Data centres run disk arrays day and night, so a failed power supply has to be changed while the array works. We need a hot-swap power and cooling module for such an array. Two slide in side by side and share the load; either must carry the array alone, and a dead one must not pull the rails down. The module also draws the cooling air through the drives, entering at 45 °C, and no single fault may stop it. A technician changes it without tools.

The bay is fixed. Its opening is 106 mm wide and 78 mm high, under a steel roof that the case must be bonded to. Seen from the midplane, a key rail 7.5 mm wide and 4 mm high runs along the lower left edge, and two T-shaped keys stand at the top right. Behind the rail the centre of a 3 mm cross pin lies 2.3 mm above the floor, 303 mm behind the module's front wall when home. The midplane takes a standard blind-mate header with ten 30 A blades and 24 pins, which needs 100 N to mate.

It is a middle-priced product. The maker is a sheet-metal and electronics assembler who buys in what he cannot press or solder, will not pay for injection moulds, and fits wiring by hand.

| Item | Target or limit |
|---|---|
| Yearly volume | 50,000 |
| Load, all at once | 12 V 32 A, 5 V 19 A, 3.3 V 8 A, each within 5% |
| Mains | 100 to 240 V, IEC 60320 C14 inlet, 10 A |
| Ride-through of a mains gap | 20 ms |
| Mains to output, over surfaces | 5 mm or more |
| Air rise at full load, also after one fault | 20 K at most |
| Length overall, cord out | 410 mm at most |
| Mass | 2.5 kg at most |
| Hand force to seat | 50 N at most |
| Jammed module, 100 N on the handle | nothing bends for good |
| Swap | 5 minutes, no tools |

---

Lengths along the module are measured from its vent wall, at the connector end; heights are from the underside of the floor.

## One module carries everything

The array takes 32 × 12 + 19 × 5 + 8 × 3.3 = 505 W. I rate the rails at 36, 22 and 9.4 A, which is 573 W. With about 100 W of loss the input is 673 W, or 6.7 A at 100 V, inside the inlet's 10 A. The return current of 67.4 A spreads over four ground blades, 17 A each of their 30.

The loss sets the air: 7 l/s warms by 100 / (1.1 × 1005 × 0.007) = 13 K. The connector sets the mechanics: 100 N to mate, half of that from the hand.

## What goes where in 105 by 77

The case is 104.8 wide, 76.5 high and 285 long. Air enters by a honeycomb above the connector and leaves at the service panel. Output circuits stand in front, mains circuits behind, and both transformers straddle a barrier at 107 mm. The standby transformer's pin rows are 14 mm apart, so 13 mm lies between their holes.

| Choice | Taken | Rejected, and why |
|---|---|---|
| 5 V and 3.3 V converters | two upright cards at the side walls | flat on the main board: two cards of 81 × 60 on a board 89 wide add 110 mm, so 368 becomes 478 against 410 |
| Fans | two of 70 mm, one behind the other | two abreast: when one stops, the other draws air back in through it instead of through the drives |
| Low rails | made from 12 V by buck converters | more transformer windings: one loop holds only one rail, and the others drift with load |
| Seating | lever with a fork on the bay's pin | a straight push: 100 N against 50 |
| Rectifier cooling | two profiles clamped together | one profile of the plate's length: its fins would run into the 5 V card's choke, as a section cannot change along its length |

## From mains to 12 V

Behind the switch the live wire meets a 10 A fuse, as a short without one can start a fire. At switch-on a cold 10 Ω thermistor holds the rush at 240 V to 240 × 1.41 / 10 = 34 A at 25 °C, and a relay bridges it once the capacitors are full. At 45 °C its resistance is lower; the higher rush is to be worked out before release.

At 100 V the mains current peaks at 6.7 × 1.41 = 9.5 A, too much for one boost choke of 8 A. So two work in parallel, one behind the other under the fins, with 4.8 A each. At 100 kHz their ripple is 141 × (1 − 141/385) / (400 µH × 100 kHz) = 2.2 A, and half of it comes on top: 5.9 A.

A boost stage fills two 270 µF capacitors to 385 V. Between 385 and 290 V they give ½ × 540 µF × (385² − 290²) = 17 J, or 26 ms at 673 W. A two-switch forward converter follows, with a 44:4 transformer. Its duty is 12 / (385 × 4/44) = 0.34, and 0.46 at 290 V, or 0.48 with the rectifiers' 0.6 V, close below the 0.5 at which the core no longer resets; the windings' drop is still to be added.

Without diodes a dead module would pull the rails down. Ideal diodes, MOSFETs of 1 mΩ beside the connector, keep it off them: two for 12 V, one each for 5 and 3.3 V. The busiest carries 22 A and loses 22² × 0.001 = 0.5 W. Their control chips, like the boards' other small parts, are not drawn. A small droop with load makes two modules share. Each fan has its own fuse and is fed from the shared 12 V, so both run on if their own supply fails.

The 5 V bus bar's neck is 5.2 × 1.2 mm, which makes 3.5 A/mm² at 22 A.

## Getting heat into the air

The mains devices share one finned sink. It stands 4.4 mm above the board on two posts that also earth it. Its fins are stepped to pass over the capacitors and the boost chokes. A die-cut tray lies on top, keeps the air in the fins, steadies the cards and carries the leads.

The two output rectifiers sit on a forked plate. Their screws pass through it into a comb of fins behind, so the same screws clamp all three.

## Seating with one hand

The lever turns 50 degrees on two pins, 16 mm above the floor. A fork on its left arm takes the bay's pin and draws the module about 8 mm home. The pin works at a lever of about 15 mm and the grip at 49, so the hand gives 100 × 15/49 = 31 N before friction.

With 100 N on a jammed module the pin sees 327 N lengthwise. The front prong then reaches about 140 MPa at its root and the grip about 145, against 355 for S355.

A spring leaf on the grip ends in a T-head that drops into a keyhole in the panel. A finger moves the head 1.6 mm to free it, and guards meet the lever's arm before the leaf is overbent.

## Keyed, bonded and guarded

A step 8.4 wide and 4.5 high clears the rail, and two notches clear the T-keys, so the module cannot go in upside down. Spring fingers stand 2.6 mm above the cover and close the 1.5 mm gap to the roof. The floor's lip runs 0.3 mm past the connector and guards it when the module is set down.

## Pieces and how they are made

At 50,000 a year progressive dies pay. Without moulds, plastic pieces are cut from sheet or bought.

| Piece | Material | Process | What it asks of the shape |
|---|---|---|---|
| Base, panel; cover | DX51D, 1.0; 0.8 | progressive die | bend radius of one thickness, reliefs at corners, clinched threads |
| Lever | S355, 3 | progressive die, zinc plated | fork and stop pegs made in the same strip |
| Shoulder pins | C10C | cold headed, plated, riveted | no undercuts |
| Catch | 301 spring strip, 0.4 | progressive die | bends of four thicknesses |
| Grounding strip | phosphor bronze, 0.1 | progressive die | slots wider than the strip is thick |
| Bus bar | copper, 1.2 | progressive die, tinned | flat blank, simple bends |
| Heat sinks | 6063-T6 | extruded, sawn, drilled, tapped | constant section, rounded tips |
| Liners, tray | PC V0, 0.25 and 1.5 | steel-rule die | one hot fold in each liner, none in the tray |
| Label, thermal pads | PET, silicone | steel-rule die | flat outlines |
| Boards | FR4, 1.6 | etched, soldered | mains and output kept apart |

Bought: connector, fans, inlet, switch, fuses, relay, thermistors, lamp, cord retainer, magnetics, semiconductors, capacitors, posts and fasteners.

## Order of assembly

1. Clinch nuts, standoffs and earth stud into base and panel; rivet the catch to the lever.
2. Screw power devices to their sinks; screw or solder sinks, cards and large parts to the main board; test.
3. Lay the liners in the base, screw down the board and posts, then fit the tray and earth lead.
4. Load the panel with fans and inlet, screw it in and connect the leads.
5. Set the lever between the ears, push the pins in from outside and rivet them.
6. Fit the cover with its strip and label; test insulation, earth path and regulation.

## Check against the brief

| Target | Verdict |
|---|---|
| 50,000 a year | processes suit it; line rate to be tested |
| Rails | rated 36, 22 and 9.4 A, but the output choke falls short: with 12 × (1 − 0.34) / (8 µH × 100 kHz) = 9.9 A of ripple it peaks at 573/12 + 9.9/2 = 53 A, above its 50, and needs a higher rating; the 5% and the sharing to be tested |
| Mains and inlet | 6.7 A at 100 V, inside the 10 A of inlet, switch, fuse and relay and the bridge's 8 A; each boost choke sees peaks of 5.9 A, inside its 8 A; the chokes' heat to be tested |
| Mains gap, 20 ms | 26 ms with nominal capacitors, 21 ms with both 20% low, before ageing and 100 Hz ripple, which can take it below 20; larger capacitors to be worked out, then tested |
| 5 mm over surfaces | 13 mm between transformer pin holes, 6.1 mm between the tabs of lamp and switch; tracks and cores to be tested |
| Air rise, 20 K | 13 K if 7 l/s flows; to be tested with one fan stopped; device temperatures, and the life of fans and capacitors in 45 °C air, to be worked out |
| Bay, 106 × 78 | met: 104.8 × 76.5; only the sprung grounding strip and the 0.1 mm label stand higher |
| Length, 410 mm | met: 368.5 over lip and cord retainer |
| Mass, 2.5 kg | about 2.1 kg estimated as drawn; the mains filter may add 0.3 kg at most; to be weighed |
| Hand force, 50 N | 31 N before friction, about 35 with it; to be tested |
| 100 N on the handle | fork and grip hold by calculation; stop pegs, ears and catch to be tested |
| Swap in 5 minutes | no tools needed; time to be tested |
| Middle price | not costed |

Not accepted: the mains filter is not drawn, and without it the module sends its switching noise into the mains. Its damping has to be worked out from the noise of a first sample. Its choke and capacitors must then fit the 40 × 25 mm of board kept free behind the finned sink before release, in a case no longer than now, as the lever behind it must meet the bay's fixed pin.

Weak spots still open:
- A stopped fan stands in the other's air, and no flap stops back-flow. If the air then warms by more than 20 K, it takes stronger fans or a flap.
- The pivot's sunk hole leaves a land of 0.5 mm in the ear. If one ear takes the whole load of bay pin and hand, about 450 N, it bears 450 / (6 × 0.5) = 150 MPa, high for this soft sheet, so the base needs a harder grade.
- The catch's ramp passes under the keyhole's top by about 1.1 mm, while tolerances may add up to 1.0; a larger chamfer on the ramp must widen this.
- A grounding finger pressed quite flat comes near its yield point; a lower arch is to be worked out.
- The narrow gaps in the finned sink, and the one between the comb's two long arms, need a specialist extruder, who has yet to be asked.

design.py (build123d, millimetres) builds the pieces and their assembly, and ends with product, the parts list, where each made piece names the folder of its shop programs. Its other words: bodies: what moves as one, the first standing still; joins: how the copies of a body hold; joints: a tree, each at 0 in the pose drawn; after: joints that move first; holds_by: the pair that keeps a setting, or hand, or load; stops: copies that meet at the end of a range; cables: drawn only; order: each copy with the way it comes from, and how far; show: about six seconds of the product at work; part_of: the larger machine; limbs: a latch, tab or flap that bends as part of its piece; yearly: how many are made in a year; spec: the ratings, loads, sizes and flows of such a product; tools: tool points with their payload. Part 1 of 2:

FILE: design.py
"""573 W hot-swap power and cooling module. y runs from the vent wall to the service panel."""
from math import cos, hypot, radians, tan
from build123d import *

# Case
HALF, LENGTH, HEIGHT = 51.4, 285, 76.5          # half the inside width
SHEET, COVER_T = 1.0, 0.8                       # each sheet bends on a radius of its own thickness
WALL_TOP, SKIRT_Z, WALL_FRONT = 24, 25.1, 3     # where base and cover meet
STEP_X, STEP_Z = -44, 4.5                       # keying step along the left edge
TAB_X, TAB_RELIEF, LIP_HALF, LIP_Y = 40.8, 4.1, 40.5, -13.5
RELIEF, RETURN_Y, RETURN_TOP = 1.5, 9.5, 73.3
JOGGLE_Z, JOGGLE_ANGLE, JOGGLE_TOP, JOGGLE_END = 21.5, 30, 36, 269  # wall steps in behind the cover
HEX_PITCH, HEX_AF, HEX_TOP, HEX_ROWS, HEX_COLUMNS = 6.6, 5.75, 69.9, 8, 15
ROUND_D, ROUND_ROW = 3.6, 5
KEY_XS, KEY_W, KEY_Z, KEY_STEM, KEY_FOOT, KEY_Y = (4.5 * HEX_PITCH, 6.5 * HEX_PITCH), 10, 73.5, 5.2, 70.4, 2.4
LABEL_W, LABEL_L, LABEL_Y, FILM = 76, 66, 12.5, 0.1
FINGERS, FINGER_PITCH, FINGER_GAP, FINGER_H = 21, 4.5, 0.6, 2.6
FINGER_SPAN, FINGER_LAND, SEAM = 22, 6, 0.4     # the strip's hook is sprung across the seam over the panel
LINER_T, LINER_R, LINER_X, LINER_TOP, LINER_Y, LINER_HOLE = 0.25, 0.5, 47.9, 73, (8, 239), 7.5
M3, M3_CLEAR, CLINCH_D, SINK_D, SINK_HOLE = 3, 3.4, 4.2, 5.2, 4.1
WALL_SCREWS = [(y, 31) for y in (35, 140, 245)]  # y, z
PANEL_SCREWS = [(278, z) for z in (34, 67)]      # y, z
FLOOR_SCREWS = [(x, 278) for x in (-33, 38)]
EARTH_AT, EARTH_D = (-33, 250), 4

# Service end
EAR_Z, EAR_END = 6.7, 317
PANEL_Y, PANEL_TOP, FLANGE_Y, FLANGE_Z = LENGTH - SHEET, HEIGHT - COVER_T - SEAM, 272, (EAR_Z, 74)
FAN, FAN_T, FAN_HOLES, FAN_X, FAN_Z, FAN_BORE, FAN_HUB = 70, 20, 61.5, 12.5, 39.5, 67, 30
GRILLE_AF, GRILLE_PITCH = 5, 6
COLUMN_X, INLET_Z, LAMP_Z, SWITCH_Z = -34, 22.5, 40.7, 51
INLET_HOLE, SWITCH_HOLE, LAMP_D = (20, 27.5), (19.2, 12.9), 4
RETAINER_T, RETAINER_L, CORD_D = 1, 70, 8
LEVER_T, PLAY, SWING, PIVOT, HUB = 3, 0.2, 50, (300, 16), 7
GRIP_Y, GRIP_Z, GRIP_H = 311, 65, 16
FORK_R = PIVOT[1] - 0.3                          # the fork takes a bay pin of 3 that lies in the step, 2.3 up
FORK = [(-HUB, -6), (-2.5, -16), (2.4, -16), (-0.4, -10), (7.8, -9.5), (9.6, -16), (13, -11)]  # from the pivot; the front prong hooks under the pin
PIN_D, PIN_HEAD, PIN_TAIL, TAIL_HOLE, TAIL_SINK = 6, 7.2, 4.5, 4.6, 6.2
WASHER_T, WAVE_GAP, PEG_D = 0.5, 0.7, 5
SHOULDER, ARM_X = WAVE_GAP + SHEET, HALF - WAVE_GAP - LEVER_T
PEG = (PIVOT[0], PIVOT[1] + (WALL_TOP + PEG_D / 2 - PIVOT[1]) / cos(radians(SWING)))  # lands on the ear as the lever comes right open
CATCH_T, CATCH_R, CATCH_X, CATCH_ROOT, CATCH_W, CATCH_SWING = 0.4, 1.6, -39, GRIP_Y - 3, 15, 5.5
HEAD_W, NECK_W, BITE, BACKLASH, RAMP_L, RAMP_ANGLE = 11, 5, 1.6, 0.6, 5.5, 25
RAMP_CHAMFER = 3                                 # the ramp's tip passes under the keyhole's top as it swings down
LEAD_IN = (1, 2)                                 # on the keyhole's lower ledge, where the head comes down
GUARD_Y, GUARD_GAP = (291.5, 296), 1.9           # the guards meet the lever's arm before the leaf is overbent
RIVET_XS, RIVET_D = (-34, -25), 3

# Boards and what stands on them
PCB, BOARD_Z, BOARD_X, BOARD_Y, SIDE_X, SIDE_Z = 1.6, 5, (-42, 47), (-0.6, 236), 44.5, 7.6
DECK = BOARD_Z + PCB
BOARD_SCREWS = [(-33, 14.5), (26, 15), (-30, 93), (30, 74), (-36, 206), (42, 203)]
BARRIER_Y, BOBBIN_H = 107, 4                     # mains behind, output in front; the cores stand clear of both
PITCH, BLADE_PITCH = 2.54, 5.08                  # blind-mate blade header, 10 power and 24 signal ways
PLUG_W, PLUG_Y, PLUG_Z, MOUTH_W, MOUTH_Y, POCKET_D, POCKET_Z = 82.55, (-13.2, -0.8), (3.6, 17.9), 69, -3, 7.2, 12.9
BLADE_XS = [(i - 6) * BLADE_PITCH for i in range(10)]
GROUND_BLADES = (0, 1, 7, 8)
SIGNAL_XS, SIGNAL_ZS = [19.5 + i * PITCH for i in range(6)], [6.6 + i * PITCH for i in range(4)]
BAR_T, BAR_Y, BAR_Z, BAR_BACK, BAR_LEG, BAR_TAB, TERMINAL_AT, TERMINAL_H = 1.2, 22.6, (22.3, 29.9), 32, 8, 3, (-15, 16.5), 8
BAR_TABS = [(BAR_Y, BAR_Z[0] + 2.7), (BAR_BACK - 3, BAR_Z[1])]
BAR_SLOT = (4.4, 1.8)
FORKED_X, FORKED_T, FORKED_Y, FORKED_H, FOOT_W = -17.5, 4, (33.5, 89), 57, 7
BRANCH_Z, BRANCH_L, BRANCH_T, BRANCH_ANGLE = 34.5, 23, 3.5, 29
COMB_T, COMB_Y, COMB_FIN, COMB_SPAN, COMB_ARM, COMB_PITCH, COMB_FINS = 4.5, (53, FORKED_Y[1]), 1.6, 21, 34, 5.5, 10
FINNED_X, FINNED_T, FINNED_Y, FIN_T, FIN_PITCH = 3.5, 6, (125, 207), 1.7, 5.3
FINS = [(34, 34)] * 3 + [(15, 34)] * 2 + [(15, 12)] * 2  # reach to the left and right, from the top down, clear of capacitors and chokes
POST_D, POST_H, POST_STUD = 6, 10, 6             # two posts carry and earth the finned sink, and hold up the board's middle
FINNED_Z, POSTS = SHEET + POST_H, [(FINNED_X, y) for y in (129, 202)]
FORKED_FEET = [(FORKED_X + (FORKED_T - FOOT_W) / 2, y) for y in (39, 62)]
TRAY_T, TRAY_Z, TRAY_HALF, TRAY_Y, TRAY_ARM, TRAY_ARM_Y = 1.5, 70, 49.5, (98, 232), 8, 58
TRAY_SCREWS, TONGUE_W, TONGUE_Y, TONGUE_TOP = [(FINNED_X, y) for y in (140, 192)], 12, 70, 73.5  # each card has a tongue in the tray
DEVICE_T, DEVICE_BACK, DEVICE_HOLE, PAD_T = 5, 2.4, 18.8, 0.25  # TO-247 outline
BRIDGE = (22, 18.5, 3.5)                         # GBU outline
HEADER_X, HEADER_Z, HEADER_Y, CARD_Y, LEAD_OUT = 40, 4, 62.5, 172, 1
HOLE_PLAY = 0.25


def row(count, pitch, x=0, y=0):
    """Points along y, centred on x, y."""
    return [(x, y + (i - (count - 1) / 2) * pitch) for i in range(count)]


def across(count, pitch, x=0, y=0):
    return [(a, b) for b, a in row(count, pitch, y, x)]


def on_sink(piece, x, web, y, side=1):
    return piece, x + side * (web / 2 + PAD_T + DEVICE_BACK), y, 90 - 90 * side


TAIL_Y = 4.8
LEADS = {  # piece: diameter and places of its leads
    "Connector": (0.8, [p for x in BLADE_XS for s in (-1, 1) for p in row(4, PITCH, x + s * PITCH / 2, TAIL_Y)]
                  + [p for x in SIGNAL_XS for p in row(4, PITCH, x, TAIL_Y)]),
    "Terminal": (1.3, row(2, 5, -2.5) + row(2, 5, 2.5)),
    "Header": (0.8, row(24, PITCH)), "Card header": (0.8, row(10, PITCH)),
    "Rectifier": (1.4, row(3, 5.45)), "Transistor": (1.4, row(3, 5.45)), "Boost diode": (1.4, row(2, 10.9)),
    "Bridge": (1.1, row(4, 5.08)),
    "Main transformer": (1.5, across(8, 4, 0, -12) + across(2, 10, -4, 12)),
    "Standby transformer": (0.7, across(2, 5, 0, -7) + across(4, 4.6, 0, 7)),
    "Output choke": (1.8, across(3, 4, 0, 4.5) + across(3, 4, 0, -4.5)),
    "Boost choke": (1.2, row(2, 10)), "Buck choke": (1.6, across(2, 3.5, 0, 3.5) + across(2, 3.5, 0, -3.5)),
    "Filter core": (0.5, row(2, 3)),
    "Output capacitor": (0.6, row(2, 5)), "Side capacitor": (0.6, row(2, 5)), "Bulk capacitor": (1.6, row(2, 10)),
    "Shunt": (2, row(2, 19)), "Mains fuse": (1, row(2, 25)), "Inrush limiter": (1, row(2, 7.5)),
    "Inrush relay": (1, across(2, 7.5, 0, -8) + across(2, 7.5, 0, 8)),
    "Trimmer": (0.5, [(-PITCH, 0), (0, PITCH), (PITCH, 0)]),
    "Bus bar": (BAR_TAB, BAR_TABS), "Sink post": (POST_D, [(0, 0)])}
PARTS = {  # board: reference: piece, x, y, angle
    "Main board": {
        "J1": ("Connector", 0, 0, 0), "J3": ("Terminal", *TERMINAL_AT, 0), "RV2": ("Trimmer", 38.3, 27, 0),
        "J4": ("Header", -HEADER_X, HEADER_Y, 180), "J5": ("Header", HEADER_X, HEADER_Y, 0), "J6": ("Card header", HEADER_X, CARD_Y, 0),
        **{f"C{i}": ("Output capacitor", x, y, 0) for i, (x, y) in enumerate(across(3, 10.6, 5.4, 25), 1)},
        "L3": ("Output choke", 3, 45, 0), "T1": ("Main transformer", 2.5, BARRIER_Y, 0), "T2": ("Standby transformer", 33, BARRIER_Y, 0),
        "D5": on_sink("Rectifier", FORKED_X, FORKED_T, 78), "D6": on_sink("Rectifier", FORKED_X, FORKED_T, 58),
        "D1": on_sink("Bridge", FINNED_X, FINNED_T, 183), "D2": on_sink("Boost diode", FINNED_X, FINNED_T, 141),
        "Q1": on_sink("Transistor", FINNED_X, FINNED_T, 161),
        "Q2": on_sink("Transistor", FINNED_X, FINNED_T, 150, -1), "Q3": on_sink("Transistor", FINNED_X, FINNED_T, 172, -1),
        **{f"H{i}": ("Sink post", x, y, 0) for i, (x, y) in enumerate(POSTS, 9)},
        "F1": ("Mains fuse", -18, 220, 0), "RT1": ("Inrush limiter", 30, 221, 0), "K1": ("Inrush relay", 40, 221, 0),
        "L2": ("Boost choke", 26, 179, 90), "L4": ("Boost choke", 26, 140, 90), "C4": ("Bulk capacitor", -29, 153, 0), "C5": ("Bulk capacitor", -29, 181, 0)},
    "5 V board": {
        "J1": ("Header", HEADER_Y, DECK + HEADER_Z, 90), "J2": ("Bus bar", 0, 0, 0), "R1": ("Shunt", 18, 47, 0),
        "C1": ("Side capacitor", 30, 54.5, 90), "C2": ("Side capacitor", 30, 38.5, 90), "L1": ("Buck choke", 46, 41, 90)},
    "3.3 V board": {
        "J1": ("Header", -HEADER_Y, DECK + HEADER_Z, 90), "L2": ("Filter core", -17, 53, 90),
        "C1": ("Side capacitor", -38, 36, 90), "C2": ("Side capacitor", -38, 24, 90), "L1": ("Buck choke", -53, 32, 90)},
    "Control card": {"J1": ("Card header", -CARD_Y, DECK + HEADER_Z, 90)}}
CARDS = {"5 V board": (13, 94, 68, TONGUE_Y), "3.3 V board": (-94, -13, 68, -TONGUE_Y),  # ends, top, tongue
         "Control card": (-CARD_Y - 24, -CARD_Y + 24, 42, -CARD_Y)}
IDEAL_DIODES = [(x, 14.5) for x in (-24, -7, -1, 17)]  # on the main board: 5 V, 12 V twice, 3.3 V
FAN_FUSES = [(-29, 53), (-43, 53)]               # on the 3.3 V board, by the fans' sockets
LEFT = Plane((-SIDE_X - PCB, 0, 0), (0, 1, 0), (1, 0, 0)).location
RIGHT = Plane((SIDE_X + PCB, 0, 0), (0, -1, 0), (-1, 0, 0)).location
BOARDS = {"Main board": Pos(0, 0, BOARD_Z), "5 V board": LEFT, "3.3 V board": RIGHT, "Control card": RIGHT}
UP = (Align.CENTER, Align.CENTER, Align.MIN)
SIDES = (-1, 1)


def block(xs, ys, zs, mode=Mode.ADD):
    """A box between two values on each axis."""
    with Locations(tuple(sum(v) / 2 for v in (xs, ys, zs))):
        Box(*(abs(b - a) for a, b in (xs, ys, zs)), mode=mode)


def folded(axis, span, points, t, radius=None):
    """Sheet folded along a mid-line (y z, x z or x y), running along the axis between two values."""
    mid = [Vector(p) for p in points]
    ways = [(b - a).normalized() for a, b in zip(mid, mid[1:])]
    stops = [(mid[0], ways[0])]  # where flats and bends meet
    for corner, a, b in zip(mid[1:], ways, ways[1:]):
        setback = ((radius or t) + t / 2) * (b - a).length / (b + a).length
        stops += [(corner - a * setback, a), (corner + b * setback, b)]
    skins = [[p + way.cross(Vector(0, 0, s * t / 2)) for p, way in stops + [(mid[-1], ways[-1])]] for s in SIDES]
    with BuildSketch(mode=Mode.PRIVATE) as section:
        with BuildLine():
            for skin in skins:
                for i, (_, way) in enumerate(stops):
                    TangentArc(skin[i:i + 2], tangent=way) if i % 2 else Line(skin[i:i + 2])
            for i in (0, -1):
                Line(skins[0][i], skins[1][i])
        make_face()
    plane = {"x": Plane.YZ.offset(min(span)), "y": Plane.XZ.offset(-max(span)), "z": Plane.XY.offset(min(span))}[axis]
    extrude(plane * section.sketch, abs(span[1] - span[0]), dir=plane.z_dir)


def facing(point, way):
    return Plane(point, z_dir=way).location


def nut_holes(places):
    with Locations(*places):
        Hole(CLINCH_D / 2, SHEET)


def countersinks(places, hole=SINK_HOLE, d=SINK_D, depth=SHEET):
    with Locations(*places):
        CounterSinkHole(hole / 2, d / 2, depth, 90)


def on_walls(x, points):
    return [facing((s * x, y, z), (s, 0, 0)) for s in SIDES for y, z in points]


def under_floor(z, points=FLOOR_SCREWS):
    return [facing((x, y, z), (0, 0, -1)) for x, y in points]


def make_base():
    mid, t = HALF + SHEET / 2, SHEET
    low, ledge = JOGGLE_Z - 2, STEP_Z + t / 2
    with BuildPart() as base:
        folded("y", (WALL_FRONT, LENGTH), [(-mid, low), (-mid, ledge), (STEP_X + t / 2, ledge), (STEP_X + t / 2, t / 2), (mid, t / 2), (mid, low)], t)
        with BuildSketch():
            with Locations((0, LIP_Y + 10)):
                RectangleRounded(2 * LIP_HALF, 20, 1)
        extrude(amount=t)
        for s, foot in ((-1, STEP_Z), (1, 0)):
            for ys in ((WALL_FRONT, RETURN_Y), (JOGGLE_END + RELIEF, LENGTH)):
                block((s * HALF, s * (HALF + t)), ys, (low, WALL_TOP))
            folded("y", (RETURN_Y + RELIEF, JOGGLE_END), [(s * mid, low), (s * mid, JOGGLE_Z), (s * (mid - t), JOGGLE_Z + t / tan(radians(JOGGLE_ANGLE))), (s * (mid - t), JOGGLE_TOP)], t)
            with BuildSketch(Plane.YZ.offset(s * mid)) as ear:  # carries the lever
                Polygon((LENGTH, EAR_Z), (EAR_END, EAR_Z), (EAR_END, WALL_TOP), (LENGTH, WALL_TOP), align=None)
                fillet(ear.vertices().group_by(Axis.X)[-1], 3)
            extrude(amount=t / 2, both=True)
            # corner tab
            root = s * (HALF - 2)
            folded("z", (foot + TAB_RELIEF, WALL_TOP), [(s * mid, WALL_FRONT), (s * mid, t / 2), (root, t / 2)], t)
            with BuildSketch(Plane.XZ):
                Polygon((root, foot), (root, WALL_TOP), (s * (TAB_X + 1.5), WALL_TOP), (s * TAB_X, WALL_TOP - 1.5), (s * TAB_X, foot), align=None)
            extrude(amount=t, dir=(0, 1, 0))
        nut_holes(on_walls(HALF, WALL_SCREWS))
        countersinks(under_floor(0, FLOOR_SCREWS + POSTS))
        countersinks(on_walls(HALF + t, [PIVOT]), PIN_D + PLAY, PIN_HEAD)
        with Locations(*BOARD_SCREWS):
            Hole(CLINCH_D / 2, t)
        with Locations(EARTH_AT):
            Hole(EARTH_D / 2, t)
    return base.part


def make_cover():
    t = COVER_T
    mid, top, flat = HALF + t / 2, HEIGHT - t / 2, HALF - t
    rows = [across(HEX_COLUMNS - (i + 1) % 2, HEX_PITCH, 0, HEX_TOP - i * HEX_PITCH * cos(radians(30))) for i in range(HEX_ROWS)]
    rounds = [rows[ROUND_ROW].pop(i) for i in (0, -1)]
    rows[0] = [p for p in rows[0] if all(abs(p[0] - x) > 1 for x in KEY_XS)]
    with BuildPart() as cover:
        folded("y", (KEY_Y, LENGTH), [(-mid, SKIRT_Z), (-mid, top), (mid, top), (mid, SKIRT_Z)], t)
        block((-mid - t, mid + t), (0, RETURN_Y + 0.3), (0, RETURN_TOP + 0.3), Mode.SUBTRACT)
        folded("x", (-flat, flat), [(KEY_Y, top), (t / 2, top), (t / 2, RETURN_TOP)], t)
        folded("z", (SKIRT_Z, RETURN_TOP), [(-mid, RETURN_Y), (-mid, t / 2), (mid, t / 2), (mid, RETURN_Y)], t)
        with BuildSketch(Plane.XZ):
            with Locations(*sum(rows, [])):
                RegularPolygon(HEX_AF / 2, 6, major_radius=False, rotation=30)
            with Locations(*rounds):
                Circle(ROUND_D / 2)
            with Locations(*[(x, KEY_Z) for x in KEY_XS]):
                RectangleRounded(KEY_W, 6, 0.8, align=(Align.CENTER, Align.MIN))
                RectangleRounded(KEY_STEM, 2 * (KEY_Z - KEY_FOOT), 0.4)
        extrude(amount=-KEY_Y, mode=Mode.SUBTRACT)
        countersinks(on_walls(HALF + t, WALL_SCREWS + PANEL_SCREWS))
    return cover.part


FAN_SCREWS = [(FAN_X + a * FAN_HOLES / 2, FAN_Z + b * FAN_HOLES / 2) for a in (1, -1) for b in (1, -1)]


def make_panel():
    t = SHEET
    mid, y, flat = HALF - t / 2, PANEL_Y + t / 2, HALF - 3 * t
    cells = [p for i in range(-6, 7) for p in across(13 - i % 2, GRILLE_PITCH, 0, i * GRILLE_PITCH * cos(radians(30)))]
    with BuildPart() as panel:
        folded("x", (STEP_X + 2.5, flat), [(FLANGE_Y, 1.5 * t), (y, 1.5 * t), (y, FLANGE_Z[0])], t)
        block((-flat, flat), (PANEL_Y, LENGTH), (FLANGE_Z[0], PANEL_TOP))
        folded("z", FLANGE_Z, [(-mid, FLANGE_Y), (-mid, y), (mid, y), (mid, FLANGE_Y)], t)
        with BuildSketch(Plane.XZ.offset(-LENGTH)):
            with Locations(*[(FAN_X + a, FAN_Z + b) for a, b in cells if hypot(a, b) < FAN_BORE / 2 - 1]):
                RegularPolygon(GRILLE_AF / 2, 6, major_radius=False, rotation=30)
            with Locations(*FAN_SCREWS):
                Circle(M3_CLEAR / 2)
            with Locations((COLUMN_X, LAMP_Z)):
                Circle(LAMP_D / 2 + 0.05)
            for z, size in ((INLET_Z, INLET_HOLE), (SWITCH_Z, SWITCH_HOLE)):
                with Locations((COLUMN_X, z)):
                    RectangleRounded(*size, 0.5)
            with Locations((CATCH_X + CATCH_T / 2 - BITE, GRIP_Z)):  # keyhole: the catch's head passes left, its neck rests right
                RectangleRounded(2 * BITE + 2, NECK_W + 1.6, 0.5)
                with Locations((0, 1.2)):
                    RectangleRounded(6, HEAD_W + 4, 0.5, align=(Align.MAX, Align.CENTER))
                with Locations((0, -NECK_W / 2 - 0.8)):
                    Polygon((0, 0), (0, -LEAD_IN[1]), (LEAD_IN[0], 0), align=None)
        extrude(amount=t, mode=Mode.SUBTRACT)
        nut_holes(on_walls(HALF, PANEL_SCREWS) + under_floor(t))
    return panel.part


RIVETS = [facing((x, GRIP_Y + LEVER_T, GRIP_Z), (0, 1, 0)) for x in RIVET_XS]
PEGS, PIN_SEATS = on_walls(ARM_X + LEVER_T, [PEG]), [p * Rot(180, 0, 0) for p in on_walls(ARM_X, [PIVOT])]

def make_lever():  # shut, the noses of its arms meet the panel
    t = LEVER_T
    outer, root, nose = ARM_X + t, GRIP_Y - 2 * t, LENGTH - PIVOT[0]
    low, high, reach = GRIP_Z - GRIP_H / 2 - PIVOT[1], GRIP_Z + GRIP_H / 2 - PIVOT[1], root - PIVOT[0]
    with BuildPart() as lever:
        mid, y = outer - t / 2, GRIP_Y + t / 2
        folded("z", (PIVOT[1] + low, PIVOT[1] + high), [(-mid, root), (-mid, y), (mid, y), (mid, root)], t)
        for x in (-outer, outer - t):
            with BuildSketch(Plane((x, *PIVOT), (0, 1, 0), (1, 0, 0))) as arm:
                Polygon((-HUB, -HUB), (HUB, -HUB), (HUB, 22), (reach, 30), (reach, high), (nose, high), (nose, high - 8), (-HUB, low - 8), align=None)
                fillet(arm.vertices().filter_by(lambda v: abs(v.X - reach) > 0.1), 2.5)
                if x < 0:
                    with BuildSketch(mode=Mode.PRIVATE) as fork:
                        Polygon((-HUB, 0), *FORK, (HUB, 0), align=None)
                        Circle(FORK_R, mode=Mode.INTERSECT)
                        fillet(fork.vertices().filter_by(lambda v: v.Y < -HUB), 0.8)
                    add(fork.sketch)
            extrude(amount=t)
        countersinks(PIN_SEATS, TAIL_HOLE, TAIL_SINK, t)
        for z, mode in ((0, Mode.ADD), (-t, Mode.SUBTRACT)):  # half-sheared pegs
            with Locations(*[p * Pos(0, 0, z) for p in PEGS]):
                Cylinder(PEG_D / 2, SHOULDER, align=UP, mode=mode)
        with Locations(*RIVETS):
            Hole(RIVET_D / 2 + 0.05, t + 1)
    return lever.part


PIN_FLARE = (PIN_HEAD - PIN_D) / 2 - 0.05


def make_shoulder_pin(tail=None):  # turns in the ear; riveted flush in the lever
    with BuildPart() as pin:
        Cylinder(PIN_D / 2, SHOULDER, align=UP)
        with Locations((0, 0, SHOULDER - PIN_FLARE)):
            Cone(PIN_D / 2, PIN_D / 2 + PIN_FLARE, PIN_FLARE, align=UP)
        with Locations((0, 0, -(tail or LEVER_T))):
            Cylinder(PIN_TAIL / 2, tail or LEVER_T, align=UP)
        if not tail:
            with Locations((0, 0, -LEVER_T)):
                Cone(TAIL_SINK / 2, PIN_TAIL / 2, (TAIL_SINK - PIN_TAIL) / 2, align=UP)
    return pin.part

def make_catch():
    t, x, back = CATCH_T, CATCH_X, PANEL_Y - BACKLASH
    waist, knee = CATCH_W / 2 - CATCH_R - 2 * t, back - 2
    with BuildPart() as catch:
        folded("z", (-CATCH_W / 2, CATCH_W / 2), [(RIVET_XS[1] + 1.5 * RIVET_D, GRIP_Y - t / 2), (x, GRIP_Y - t / 2), (x, CATCH_ROOT)], t, CATCH_R)
        with BuildSketch(Plane.YZ.offset(x - t / 2)):
            edge = [(back, NECK_W / 2), (LENGTH + 1.5, NECK_W / 2), *[(y, waist) for y in GUARD_Y], (CATCH_ROOT, CATCH_W / 2)]
            Polygon(*[(y, -z) for y, z in edge], *edge[::-1], align=None)
        extrude(amount=t)
        z, guard = (CATCH_W - t) / 2, GUARD_GAP - ARM_X
        folded("y", GUARD_Y, [(guard, -z), (x, -z), (x, z), (guard, z)], t, CATCH_R)
        folded("z", (-HEAD_W / 2, HEAD_W / 2), [(x, back), (x, knee), (x - RAMP_L * tan(radians(RAMP_ANGLE)), knee - RAMP_L)], t, CATCH_R)
        chamfer(catch.faces().sort_by(Axis.Y)[0].edges().sort_by(SortBy.LENGTH)[:2], RAMP_CHAMFER)
        with Locations(*[facing((x, GRIP_Y, 0), (0, 1, 0)) for x in RIVET_XS]):
            Hole(RIVET_D / 2 + 0.05, t)
    return catch.part


def make_grounding_strip():  # its origin lies on the cover's rear edge
    t, half = FILM, (FINGERS * FINGER_PITCH - FINGER_GAP) / 2
    under, root = -COVER_T - t / 2, -2
    land = root - FINGER_SPAN
    with BuildPart() as strip:
        folded("x", (-half, half), [(-4, under + 0.04), (0.4, under - SEAM + t / 2), (0.4, t / 2), (root, t / 2),  # the hook slides on the edge
                                    (root - FINGER_SPAN * 0.4, FINGER_H), (land, t / 2), (land - FINGER_LAND, t / 2)], t, 0.3)  # the land is taped
        for x, _ in across(FINGERS - 1, FINGER_PITCH):
            block((x - FINGER_GAP / 2, x + FINGER_GAP / 2), (land + 1, root - 1), (0, 2 * FINGER_H), Mode.SUBTRACT)
    return strip.part


def make_label():
    with BuildPart() as label:
        with BuildSketch():
            RectangleRounded(LABEL_W, LABEL_L, 1)
        extrude(amount=FILM)
    return label.part


def room_for_tray():
    block((-HALF, HALF), (TRAY_ARM_Y - 3, LENGTH), (TRAY_Z - 1, HEIGHT), Mode.SUBTRACT)


def make_liner():
    floor = SHEET + LINER_T / 2
    with BuildPart() as liner:
        folded("y", LINER_Y, [(BOARD_X[0], floor), (LINER_X, floor), (LINER_X, LINER_TOP)], LINER_T, LINER_R)
        room_for_tray()
        with Locations(*BOARD_SCREWS, *POSTS):
            Hole(LINER_HOLE / 2, 2)
    return liner.part


def make_side_liner():
    ledge = STEP_Z + SHEET + LINER_T / 2  # its foot is stuck to the step
    with BuildPart() as liner:
        folded("y", LINER_Y, [(BOARD_X[0] - 0.2, ledge), (-LINER_X, ledge), (-LINER_X, LINER_TOP)], LINER_T, LINER_R)
        room_for_tray()
    return liner.part


def make_tray():  # steadies the cards, carries the leads over the mains side and keeps the air in the fins
    front, back = TRAY_Y
    half = [(TRAY_HALF - TRAY_ARM, front), (TRAY_HALF - TRAY_ARM, TRAY_ARM_Y), (TRAY_HALF, TRAY_ARM_Y), (TRAY_HALF, back)]
    with BuildPart() as tray:
        with BuildSketch() as shape:
            Polygon(*half, *[(-x, y) for x, y in half[::-1]], align=None)
            fillet(shape.vertices(), 3)
            with Locations(*[tuple((BOARDS[card] * Pos(tongue, 0, PCB / 2)).position)[:2] for card, (*_, tongue) in CARDS.items()]):
                RectangleRounded(PCB + 2 * PLAY, TONGUE_W + 1.5, 0.5, mode=Mode.SUBTRACT)
            with Locations(*TRAY_SCREWS):
                Circle(M3_CLEAR / 2 + PLAY, mode=Mode.SUBTRACT)
        extrude(amount=TRAY_T)
    return tray.part


def make_thermal_pad():
    with BuildPart() as pad:
        with BuildSketch(Plane.YZ):
            with Locations((0, -4)):
                RectangleRounded(19, 24, 1)
            Circle(M3_CLEAR / 2, mode=Mode.SUBTRACT)
        extrude(amount=PAD_T)
    return pad.part


def make_bus_bar():
    t, (low, top) = BAR_T, BAR_Z
    x, y = TERMINAL_AT
    left, foot, end = x - BAR_LEG / 2, DECK + TERMINAL_H + t / 2, -SIDE_X - PCB - LEAD_OUT
    face = (BAR_Y - t / 2, BAR_Y + t / 2)
    with BuildPart() as bar:
        folded("x", (-SIDE_X, left - RELIEF), [(BAR_Y, low), (BAR_Y, top), (BAR_BACK, top)], t)
        folded("x", (left, left + BAR_LEG), [(y - 4.2, foot), (BAR_Y, foot), (BAR_Y, top)], t)
        block((left - RELIEF, left), face, (low, top - 2 * t))
        (_, z), (back, _) = BAR_TABS
        block((end, -SIDE_X), face, (z - BAR_TAB / 2, z + BAR_TAB / 2))
        block((end, -SIDE_X), (back - BAR_TAB / 2, back + BAR_TAB / 2), (top - t / 2, top + t / 2))
        chamfer(bar.edges().group_by(Axis.X)[0].sort_by(SortBy.LENGTH)[:4], 0.6)
        with Locations((x, y, foot)):
            Hole(M3_CLEAR / 2, t)
    return bar.part


def places(*pieces, boards=BOARDS):
    """Where the copies of soldered pieces stand."""
    return [BOARDS[b] * Pos(x, y, PCB) * Rot(0, 0, a) for b in boards for piece, x, y, a in PARTS[b].values() if piece in pieces]


def device_holes(*pieces):
    """The mouths of the holes behind power devices, looking out of the sink."""
    return [p * Pos(-DEVICE_BACK - PAD_T, 0, DEVICE_HOLE) * Rot(0, 90, 0) for p in places(*pieces)]


FORKED_HOLES, FINNED_HOLES = device_holes("Rectifier"), device_holes("Bridge", "Boost diode", "Transistor")
SENSORS = [Pos(FORKED_X, FORKED_Y[0] + 5, DECK + BRANCH_Z) * Rot(0, BRANCH_ANGLE, 0) * Pos(BRANCH_T / 2, 0, 16.5) * Rot(0, 90, 0),
           Pos(FINNED_X, FINNED_Y[0], 56) * Rot(90, 0, 0)]
BLIND_THREAD = 7
FORKED_DRILLS = [(p, FORKED_T, M3_CLEAR) for p in FORKED_HOLES] + [(SENSORS[0], BRANCH_T, M3)]  # mouth, wall, diameter
COMB_DRILLS = [(p * Pos(0, 0, -FORKED_T), COMB_T, M3) for p in FORKED_HOLES]
FINNED_DRILLS = [(p, FINNED_T, M3) for p in FINNED_HOLES]
FORKED_BLIND = under_floor(DECK, FORKED_FEET)  # mouths of the blind threads
FINNED_BLIND = under_floor(FINNED_Z, POSTS) + [Pos(x, y, TRAY_Z) for x, y in TRAY_SCREWS] + SENSORS[1:]


def forked_section():
    with BuildSketch() as section:
        Rectangle(FORKED_T, FORKED_H, align=(Align.CENTER, Align.MIN))
        with Locations((FORKED_T / 2, 0)):
            Rectangle(FOOT_W, 10, align=(Align.MAX, Align.MIN))  # foot
        with Locations(Pos(0, BRANCH_Z) * Rot(0, 0, -BRANCH_ANGLE)):
            Rectangle(BRANCH_T, BRANCH_L, align=(Align.CENTER, Align.MIN))
        fillet(section.vertices(), 0.6)
    return section.sketch


def comb_section():
    with BuildSketch() as section:
        with Locations((-FORKED_T / 2, DEVICE_HOLE - (COMB_PITCH + COMB_FIN) / 2)):
            Rectangle(COMB_T, (COMB_FINS - 1) * COMB_PITCH + COMB_FIN, align=(Align.MAX, Align.MIN))
            with Locations(*[(0, i * COMB_PITCH) for i in range(COMB_FINS)]):
                Rectangle(COMB_SPAN, COMB_FIN, align=(Align.MAX, Align.MIN))
            with Locations(*[(0, (COMB_FINS - i) * COMB_PITCH) for i in (1, 2)]):  # these reach over the forked sink
                Rectangle(COMB_ARM, COMB_FIN, align=Align.MIN)
        fillet(section.vertices(), 0.6)
    return section.sketch


def finned_section():
    height = TRAY_Z - FINNED_Z
    with BuildSketch() as section:
        Rectangle(FINNED_T, height, align=(Align.CENTER, Align.MIN))
        for i, (left, right) in enumerate(FINS):
            with Locations((-left, height - i * FIN_PITCH)):
                Rectangle(left + right, FIN_T, align=(Align.MIN, Align.MAX))
        fillet(section.vertices(), 0.6)
    return section.sketch


def heat_sink(section, x, ys, drills, blind=(), z=DECK):
    with BuildPart() as sink:
        with BuildSketch(Plane((x, ys[1], z), (1, 0, 0), (0, -1, 0))):
            add(section)
        extrude(amount=ys[1] - ys[0])
        for mouth, depth, d in drills + [(p, BLIND_THREAD, M3) for p in blind]:
            with Locations(mouth * Pos(0, 0, -depth)):
                Cylinder(d / 2, depth, align=UP, mode=Mode.SUBTRACT)
    return sink.part


def make_forked_sink():
    return heat_sink(forked_section(), FORKED_X, FORKED_Y, FORKED_DRILLS, FORKED_BLIND)


def make_comb_sink():  # the rectifiers' screws draw it against the forked sink, over heat paste
    return heat_sink(comb_section(), FORKED_X, COMB_Y, COMB_DRILLS)


def make_finned_sink():
    return heat_sink(finned_section(), FINNED_X, FINNED_Y, FINNED_DRILLS, FINNED_BLIND, FINNED_Z)


def board_outline(name):
    if name in CARDS:
        a, b, top, tongue = CARDS[name]
        left, right = (tongue + s * TONGUE_W / 2 for s in SIDES)
        return [(a, SIDE_Z), (b, SIDE_Z), (b, top), (right, top), (right, TONGUE_TOP), (left, TONGUE_TOP), (left, top), (a, top)]
    (a, b), (front, back), nose = BOARD_X, BOARD_Y, TAB_X - 1.8
    return [(-nose, front), (nose, front), (nose, WALL_FRONT), (b, WALL_FRONT), (b, back), (a, back), (a, WALL_FRONT), (-nose, WALL_FRONT)]


MAIN_HOLES, MOUNT_D, CORNER_R = BOARD_SCREWS + FORKED_FEET, 3.2, 1


def lead_holes(piece):
    """Place and size of the plated holes; the bus bar's flat tabs stand in slots."""
    d, points = LEADS[piece]
    return zip(points, [BAR_SLOT[::-1], BAR_SLOT] if piece == "Bus bar" else [(d + HOLE_PLAY,) * 2] * len(points))


def make_board(name):
    with BuildPart() as board:
        with BuildSketch() as shape:
            Polygon(*board_outline(name), align=None)
            fillet(shape.vertices(), CORNER_R)
            for piece, x, y, angle in PARTS[name].values():
                if piece == "Bus bar":
                    for at, (w, h) in lead_holes(piece):
                        with Locations(at):
                            SlotOverall(*BAR_SLOT, rotation=90 * (h > w), mode=Mode.SUBTRACT)
                else:
                    d, points = LEADS[piece]
                    with Locations(Pos(x, y) * Rot(0, 0, angle)), Locations(*points):
                        Circle((d + HOLE_PLAY) / 2, mode=Mode.SUBTRACT)
            if name not in CARDS:
                with Locations(*MAIN_HOLES):
                    Circle(MOUNT_D / 2, mode=Mode.SUBTRACT)
        extrude(amount=PCB)
    return board.part


# Bought pieces. Those that are soldered stand on z = 0, their leads through the board.
def leads(piece, top=0.5):
    d, points = LEADS[piece]
    with Locations(*[(x, y, -PCB - LEAD_OUT) for x, y in points]):
        Cylinder(d / 2, PCB + LEAD_OUT + top, align=UP)


BLADE_ROOT, SIGNAL_W, SEAT_Y = (2.1, 7, 16), 0.64, 0.5  # width, bottom, top
TIGHT = 0.02  # interference of contacts in their housings


def make_connector():
    (front, back), (low, top) = PLUG_Y, (z - DECK for z in PLUG_Z)
    cut = Mode.SUBTRACT
    with BuildPart() as shell:
        block((-PLUG_W / 2, PLUG_W / 2), PLUG_Y, (low, top))
        block((-34.8, 18.3), (back, 9.4), (0, top))
        block((18.3, 33.3), (back, 5), (0, top))
        block((18.3, 33.3), (5, 9.4), (0, top - 4))
        block((-MOUTH_W / 2, MOUTH_W / 2), (front, MOUTH_Y), (low + 1, top - 0.8), cut)
        with BuildSketch(Plane.XZ.offset(-front)):  # guide pockets
            with Locations((0, POCKET_Z - DECK)):
                SlotOverall(PLUG_W - 2.4, POCKET_D)
        extrude(amount=front - MOUTH_Y, mode=cut)
        with BuildSketch(Plane.XZ.offset(-front)):  # their lead-in
            with Locations((0, POCKET_Z - DECK)):
                SlotOverall(PLUG_W - 1.6, POCKET_D + 0.8)
        extrude(amount=-0.5, taper=45, mode=cut)
        for xs, w in ((BLADE_XS, 2.4), ([x + PITCH for x in BLADE_XS[:-1]], 1.2), (SIGNAL_XS, 2.1)):  # grooves leave ribs on the floor
            for x in xs:
                block((x - w / 2, x + w / 2), (front, MOUTH_Y), (low + 0.6, low + 1), cut)
        for s in SIDES:
            block((s * (PLUG_W / 2 - 0.4), s * PLUG_W / 2), PLUG_Y, (POCKET_Z - DECK - 0.4, POCKET_Z - DECK + 0.4), cut)
        for x in BLADE_XS:
            block((x - 0.55, x + 0.55), (-1.2, 3.6), (top - 1.5, top), cut)
            block((x - 0.8, x + 0.8), (6, 9.4), (top - 4, top), cut)
            block([x + s * (BLADE_ROOT[0] - TIGHT) / 2 for s in SIDES], (MOUTH_Y, SEAT_Y), [z - DECK for z in BLADE_ROOT[1:]], cut)
        with Locations(*[(x, (MOUTH_Y + SEAT_Y) / 2, z - DECK) for x in SIGNAL_XS for z in SIGNAL_ZS]):
            Box(SIGNAL_W - TIGHT, SEAT_Y - MOUTH_Y, SIGNAL_W - TIGHT, mode=cut)
        leads("Connector")
    return shell.part


def make_blade():
    w, low, top = BLADE_ROOT
    with BuildPart() as blade:
        with BuildSketch(Plane.YZ):
            Polygon((SEAT_Y, low), (SEAT_Y, top), (-6, top), (-10, 12.8), (-10.7, 12.3), (-10.7, 7.9), (-10, low), align=None)
        extrude(amount=w / 2, both=True)
        block((0.5 - w / 2, w / 2 - 0.5), (-11, MOUTH_Y + 1), (low, top), Mode.SUBTRACT)
    return blade.part


def make_signal_pin():
    with BuildPart() as pin:
        block((-SIGNAL_W / 2, SIGNAL_W / 2), (-9.8, SEAT_Y - 1.5), (-SIGNAL_W / 2, SIGNAL_W / 2))
        chamfer(pin.faces().sort_by(Axis.Y)[0].edges(), 0.2)
    return pin.part


def make_header_pin():
    d, reach = LEADS["Header"][0], SIDE_X - HEADER_X + PCB + LEAD_OUT
    with BuildPart() as pin:
        with BuildLine(Plane.XZ):
            FilletPolyline((0, -PCB - LEAD_OUT), (0, HEADER_Z), (reach, HEADER_Z), radius=1)
        with BuildSketch(Plane.XY.offset(-PCB - LEAD_OUT)):
            Circle(d / 2)
        sweep()
    return pin.part


def make_header(piece):  # the strip that holds a row of right-angle pins
    d, points = LEADS[piece]
    with BuildPart() as header:
        Box(PITCH, PITCH * len(points), PITCH, align=UP)
        with Locations(*points):
            Hole((d - TIGHT) / 2)
    return header.part


def make_terminal():  # takes the bus bar's M3 screw
    with BuildPart() as terminal:
        Box(7, 7, TERMINAL_H, align=UP)
        Hole(M3 / 2)
        leads("Terminal")
    return terminal.part


def make_trimmer():
    with BuildPart() as trimmer:
        Box(6.6, 7, 5, align=UP)
        with Locations((0, 0, 5)):
            Box(3, 0.6, 1.6, mode=Mode.SUBTRACT)
        leads("Trimmer")
    return trimmer.part


def make_device(piece, width=15.9, height=21, t=DEVICE_T):
    with BuildPart() as device:
        block((-DEVICE_BACK, t - DEVICE_BACK), (-width / 2, width / 2), (4, 4 + height))
        with Locations(Pos(0, 0, DEVICE_HOLE) * Rot(0, 90, 0)):
            Hole(M3_CLEAR / 2)
        leads(piece, 4)
    return device.part


def make_capacitor(piece, d, h):
    with BuildPart() as can:
        Cylinder(d / 2, h, align=UP)
        fillet(can.edges().group_by(Axis.Z)[-1], d / 15)
        with Locations((0, 0, d / 5)):
            Torus(d / 2, d / 25, mode=Mode.SUBTRACT)
        leads(piece)
    return can.part


def make_transformer(piece, w, depth, h):  # core and taped coil
    low, top = BOBBIN_H + w * 0.13, h - w * 0.13
    with BuildPart() as transformer:
        Box(w * 0.85, depth, BOBBIN_H, align=UP)
        block((-w / 2, w / 2), (-w / 6, w / 6), (BOBBIN_H, h))
        block((-w * 0.37, w * 0.37), (-w, w), (low, top), Mode.SUBTRACT)
        with Locations((0, 0, low)):
            Cylinder(w * 0.34, top - low, align=UP)
        leads(piece)
    return transformer.part


def winding(d, section, wire, turns, arc=360):
    """Turns of wire on a ring that stands about the y axis."""
    r = (d - section) / 2
    with BuildPart(mode=Mode.PRIVATE) as coil:
        with BuildSketch(Plane.XZ), Locations((r, 0)):
            Circle(section / 2 - wire / 2)
        revolve(revolution_arc=arc)
        with PolarLocations(r, turns, arc / turns / 2, arc):
            Cylinder(section / 2, wire, rotation=(90, 0, 0))
    return Rot(90, 0, 0) * coil.part


def make_choke(piece, d, section, wire, turns):  # each turn is a ring
    with BuildPart() as choke:
        with Locations((0, 0, 1 + d / 2)):
            add(winding(d, section, wire, turns))
        Box(d / 2, section + 2, 2.5, align=UP)
        leads(piece)
    return choke.part


FILTER_D, FILTER_SECTION, FILTER_WIRE, FILTER_ARC, FILTER_Z = 12.5, 4.2, 0.4, 135, 8


def filter_ring(mode=Mode.ADD):
    Torus((FILTER_D - FILTER_SECTION) / 2, FILTER_SECTION / 2 - FILTER_WIRE, rotation=(90, 0, 0), mode=mode)


def make_filter_core():
    with BuildPart() as core:
        with Locations((0, 0, FILTER_Z)):
            filter_ring()
        Box(1.6, 4.4, FILTER_Z - FILTER_D / 2 + 1.5, align=UP)
        Box(6, 4.4, 1, align=UP)
        leads("Filter core")
    return core.part


def make_filter_winding():
    with BuildPart() as coil:
        add(winding(FILTER_D, FILTER_SECTION, FILTER_WIRE, 11, FILTER_ARC))
        filter_ring(Mode.SUBTRACT)
    return coil.part


def make_shunt(piece="Shunt"):
    d, ((_, a), (_, b)) = LEADS[piece]
    end = -PCB - LEAD_OUT
    with BuildPart() as shunt:
        with BuildLine(Plane.YZ):
            FilletPolyline((a, end), (a, 4.5), (b, 4.5), (b, end), radius=2.5)
        with BuildSketch(Plane.XY.offset(end)), Locations((0, a)):
            Circle(d / 2)
        sweep()
    return shunt.part


def make_fuse():  # its wires are bent like the shunt
    wires = make_shunt("Mains fuse")
    with BuildPart() as fuse:
        add(wires)
        with Locations((0, 0, 4.5)):
            Cylinder(3, 20, rotation=(90, 0, 0))
    return fuse.part


def make_relay():
    with BuildPart() as relay:
        Box(10, 20, 16, align=UP)
        leads("Inrush relay")
    return relay.part


def make_limiter():  # a disc on edge
    with BuildPart() as limiter:
        with Locations((0, 0, 11)):
            Cylinder(7.5, 5, rotation=(0, 90, 0))
        leads("Inrush limiter", 6)
    return limiter.part


def make_chip(*size):  # soldered flat on its board
    with BuildPart() as chip:
        Box(*size, align=UP)
    return chip.part


LUG_T = 0.8

def make_lug(hole):  # ring terminal with a crimp barrel
    with BuildPart() as lug:
        Cylinder(hole, LUG_T, align=UP)
        block((0, hole + 6), (-1.6, 1.6), (0, LUG_T))
        with Locations((hole + 3.5, 0, 1.9)):
            Cylinder(1.8, 5, rotation=(0, 90, 0))
        Hole(hole / 2 + 0.1)
    return lug.part


def make_fan_frame():  # the air leaves at z = 0
    with BuildPart() as frame:
        with BuildSketch():
            RectangleRounded(FAN, FAN, 4)
            Circle(FAN_BORE / 2, mode=Mode.SUBTRACT)
            with GridLocations(FAN_HOLES, FAN_HOLES, 2, 2):
                Circle(M3_CLEAR / 2, mode=Mode.SUBTRACT)
        extrude(amount=FAN_T)
        with BuildSketch():
            Circle(FAN_HUB / 2)
            for angle in (45, 135):
                Rectangle(FAN, 2.5, rotation=angle)
        extrude(amount=2)
        Cylinder(4, FAN_T - 4, align=UP)
    return frame.part


def make_fan_rotor():
    with BuildPart() as rotor:
        with Locations((0, 0, FAN_T / 2 + 1)), PolarLocations(22, 7):
            Box(22, 20, 1, rotation=(45, 0, 0))
        Cylinder(FAN_BORE / 2 - 1, FAN_T, align=UP, mode=Mode.INTERSECT)
        with Locations((0, 0, 2.5)):
            Cylinder(FAN_HUB / 2, FAN_T - 3, align=UP)
        Cylinder(4.05, FAN_T - 3.9, align=UP, mode=Mode.SUBTRACT)
    return rotor.part


INLET_DEPTH, SWITCH_DEPTH, TAB_L = 17.5, 12, 8
INLET_PINS = {"live": (-2, 7, 12), "neutral": (-2, -7, 12), "earth": (2, 0, 15)}  # IEC 60320 C14: x, y, length


def snap_in(hole, flange, depth, tabs):
    """Flange, body, two barbs and solder tabs of a part that snaps into the panel, whose outer face is z = 0."""
    w, h = (v - 0.2 for v in hole)
    Box(*flange, align=UP)
    block((-w / 2, w / 2), (-h / 2, h / 2), (-depth, 0))
    with Locations(*[Rot(0, 0, a) * Pos(0, h / 2, -SHEET - 0.05) * Rot(180, 0, 0) for a in (0, 180)]):
        Wedge(8, 0.6, 4, 0, 0, 8, 0.5, align=(Align.CENTER, Align.MIN, Align.MIN), rotation=(0, 0, 180))
    with Locations(*[(x, y, -depth - TAB_L) for x, y, *_ in tabs]):
        Box(4.8, 0.8, TAB_L, align=UP)


def make_inlet():  # IEC 60320 C14
    floor = 2.5 - 18
    with BuildPart() as inlet:
        snap_in(INLET_HOLE, (24, 31, 2.5), INLET_DEPTH, INLET_PINS.values())
        with BuildSketch(Plane.XY.offset(floor)) as recess:
            Rectangle(16.3, 24.25)
            chamfer(recess.vertices().group_by(Axis.X)[-1], 4.5)
        extrude(amount=18, mode=Mode.SUBTRACT)
        for x, y, length in INLET_PINS.values():
            block((x - 2, x + 2), (y - 1, y + 1), (floor, floor + length))
    return inlet.part


SWITCH_TABS, ROCKER_TILT = [(0, -3.5), (0, 3.5)], 12
LAMP_TABS, LAMP_DEPTH, CLIP_T, CLIP_GAP = across(2, 2.5), 7, 0.7, 2.5


def make_switch():
    with BuildPart() as switch:
        snap_in(SWITCH_HOLE, (21, 15, 2), SWITCH_DEPTH, SWITCH_TABS)
        block((-8.2, 8.2), (-5.2, 5.2), (-4.4, 2), Mode.SUBTRACT)
        Cylinder(1, 11, rotation=(90, 0, 0))
    return switch.part

def make_rocker():
    with BuildPart() as rocker:
        with BuildSketch(Plane.XZ):
            Polygon((-7, -1), (0, -2.5), (7, -1), (6.5, 4.5), (0, 3.5), (-6.5, 4.5), align=None)
            Circle(1.05, mode=Mode.SUBTRACT)
        extrude(amount=5, both=True)
    return rocker.part


def make_lamp():  # snap-in indicator
    r = LAMP_D / 2
    with BuildPart() as lamp:
        Cylinder(r + 0.5, 1.5, align=UP)
        fillet(lamp.edges().group_by(Axis.Z)[-1], 1.2)
        with Locations((0, 0, -LAMP_DEPTH)):
            Cylinder(r, LAMP_DEPTH, align=UP)
        with Locations((0, 0, -SHEET - 2.05)):
            Cone(r, r + 0.45, 2, align=UP)
        with Locations(*[(x, 0, -LAMP_DEPTH - TAB_L) for x, _ in LAMP_TABS]):
            Box(0.5, 0.5, TAB_L, align=UP)
    return lamp.part


def make_cable_clip():  # its bridge opens to take the leads
    with BuildPart() as clip:
        Box(12, 12, CLIP_T, align=UP)
        Box(12, 5, 2 * CLIP_T + CLIP_GAP, align=UP)
        block((-5, 5), (-6, 6), (CLIP_T, CLIP_T + CLIP_GAP), Mode.SUBTRACT)
    return clip.part


def make_cord_retainer():  # its eye lies under a fan screw; the clamp opens for the cord, and is pushed up to the plug
    t, strap, clamp = RETAINER_T, 7, (RETAINER_L - 12, RETAINER_L - 6)
    cord = (COLUMN_X - FAN_SCREWS[-1][0], INLET_Z - FAN_SCREWS[-1][1])
    with BuildPart() as retainer:
        folded("x", (-2.3, 2.3), [(t / 2, 2.5), (t / 2, strap), (RETAINER_L, strap)], t)
        with BuildSketch(Plane.XZ):
            Circle(3.5)
            Circle(M3_CLEAR / 2, mode=Mode.SUBTRACT)
        extrude(amount=-t)
        with BuildSketch(Plane.XZ.offset(-clamp[1])):
            with Locations((0, strap)):
                RectangleRounded(7, 4, 1)
            Polygon((-2, strap - 1), (-2, strap + 1), (cord[0], cord[1] + 1), (cord[0], cord[1] - 1), align=None)
            with Locations(cord):
                Circle(CORD_D / 2 + 1.2)
                Circle(CORD_D / 2, mode=Mode.SUBTRACT)
        extrude(amount=clamp[1] - clamp[0])
    return retainer.part


def make_post():  # male-female spacer
    with BuildPart() as post:
        Cylinder(POST_D / 2, POST_H, align=UP)
        Cylinder(M3 / 2, POST_H + POST_STUD, align=UP)
        Cylinder(M3 / 2, POST_STUD, align=UP, mode=Mode.SUBTRACT)
    return post.part


def cross_recess(z):
    with Locations((0, 0, z)):
        for angle in (0, 90):
            Box(2.6, 0.7, 2.4, rotation=(0, 0, angle), mode=Mode.SUBTRACT)


def make_screw(length):  # ISO 7045 M3
    with BuildPart() as screw:
        Cylinder(2.8, 2.4, align=UP)
        fillet(screw.edges().group_by(Axis.Z)[-1], 1.3)
        with Locations((0, 0, -length)):
            Cylinder(M3 / 2, length, align=UP)
        cross_recess(2.4)
    return screw.part


def make_fan_screw():  # ISO 4762 M3 x 45
    with BuildPart() as screw:
        Cylinder(2.75, 3, align=UP)
        with Locations((0, 0, -45)):
            Cylinder(M3 / 2, 45, align=UP)
        with BuildSketch(Plane.XY.offset(3)):
            RegularPolygon(1.25, 6, major_radius=False)
        extrude(amount=-1.6, mode=Mode.SUBTRACT)
    return screw.part


def make_flat_screw():  # M3 x 4 with an undercut head, lower than the cover is thick
    with BuildPart() as screw:
        with Locations((0, 0, -4)):
            Cylinder(M3 / 2, 4, align=UP)
        with Locations((0, 0, -0.7)):
            Cone(SINK_D / 2 - 0.7, SINK_D / 2, 0.7, align=UP)
        cross_recess(0)
    return screw.part


def make_ring(d, bore, h):  # standoff, stud, toothed or wave washer
    with BuildPart() as ring:
        Cylinder(d / 2, h, align=UP)
        if bore:
            Hole(bore / 2)
    return ring.part


def make_clinch_nut():
    with BuildPart() as nut:
        Cylinder(3.15, 1.5, align=UP)
        with Locations((0, 0, -0.9)):
            Cylinder(CLINCH_D / 2, 0.9, align=UP)
        Hole(M3 / 2)
    return nut.part


def make_nut(d, flats, h):
    with BuildPart() as nut:
        with BuildSketch():
            RegularPolygon(flats / 2, 6, major_radius=False)
            Circle(d / 2, mode=Mode.SUBTRACT)
        extrude(amount=h)
    return nut.part


def make_rivet():
    grip = LEVER_T + CATCH_T
    with BuildPart() as rivet:
        with Locations((0, 0, -grip / 2)):
            Cylinder(RIVET_D * 0.875, grip + 1.2 * RIVET_D)
            fillet(rivet.edges().filter_by(GeomType.CIRCLE), 1.7)
            Box(10, 10, grip, mode=Mode.SUBTRACT)
            Cylinder(RIVET_D / 2, grip)
    return rivet.part


def on_panel(z):
    return Plane((COLUMN_X, LENGTH, z), (1, 0, 0), (0, 1, 0)).location


FANS = [Plane((FAN_X, PANEL_Y - i * FAN_T, FAN_Z), (1, 0, 0), (0, -1, 0)).location for i in range(2)]
CLIPS = [Pos(FAN_X - FAN / 2, PANEL_Y - 1.5 * FAN_T, 60) * Rot(0, -90, -90),  # on the inner fan, and on the tray
         *[Pos(x, y, TRAY_Z + TRAY_T) * Rot(0, 0, 180) for x, y in ((-30, 222), (36, 222), (32, 108))]]
# Where a spring washer lies under a screw's head
SEATS = [*[Pos(x, y, DECK) for x, y in BOARD_SCREWS], *under_floor(BOARD_Z, FORKED_FEET),
         Pos(*TERMINAL_AT, DECK + TERMINAL_H + BAR_T), *[p * Pos(0, 0, LUG_T) for p in SENSORS]]
DEVICE_SEATS = [p * Pos(0, 0, PAD_T + (BRIDGE[2] if p is FINNED_HOLES[0] else DEVICE_T)) for p in FORKED_HOLES + FINNED_HOLES]
TRAY_SEATS = [Pos(x, y, TRAY_Z + TRAY_T) for x, y in TRAY_SCREWS]
*FAN_SEATS, RETAINER_SEAT = [facing((x, LENGTH, z), (0, 1, 0)) for x, z in FAN_SCREWS]

if __name__ == "__main__":
    screw, tray_screw, device_screw, rectifier_screw, fan_screw = (Pos(0, 0, WASHER_T) * s for s in (*map(make_screw, (6, 8, 10, 14)), make_fan_screw()))
    flat_screw, clinch_nut, spring_washer, clip = make_flat_screw(), make_clinch_nut(), make_ring(7, 3.2, WASHER_T), make_cable_clip()
    blade, signal_pin, pad, pin, rivet = make_blade(), make_signal_pin(), make_thermal_pad(), make_shoulder_pin(), make_rivet()
    frame, rotor, coil = make_fan_frame(), make_fan_rotor(), make_filter_winding()
    standoff, wave_washer, nut = make_ring(CLINCH_D, M3, BOARD_Z), make_ring(12, 6.4, WASHER_T), make_nut(M3, 5.5, 2.4)
    header_pin, post, lug = make_header_pin(), make_post(), make_lug(M3)
    ideal_diode, fan_fuse = make_chip(5, 6, 1), make_chip(6, 2.7, 2.7)

    def soldered(piece, make, *sizes, boards=BOARDS):
        part = make(piece, *sizes)
        return [place * part for place in places(piece, boards=boards)]

    assembly = Compound(children=[
        Pos() * make_base(),  # Base-1
        Pos() * make_cover(),  # Cover-1
        Pos() * make_panel(),  # Panel-1
        Pos() * make_liner(),  # Liner-1
        Pos() * make_side_liner(),  # Side liner-1
        Pos(0, 0, TRAY_Z) * make_tray(),  # Cable tray-1
        Pos() * make_lever(),  # Lever-1
        Pos(0, 0, GRIP_Z) * make_catch(),  # Catch-1
        *[p * rivet for p in RIVETS],  # Rivet
        *[p * pin for p in on_walls(ARM_X + LEVER_T, [PIVOT])],  # Shoulder pin
        *[p * wave_washer for p in on_walls(ARM_X + LEVER_T, [PIVOT])],  # Wave washer
        Pos(0, LENGTH, HEIGHT) * make_grounding_strip(),  # Grounding strip-1
        Pos(0, LABEL_Y + LABEL_L / 2, HEIGHT) * make_label(),  # Label-1
        BOARDS["Main board"] * make_board("Main board"),  # Main board-1
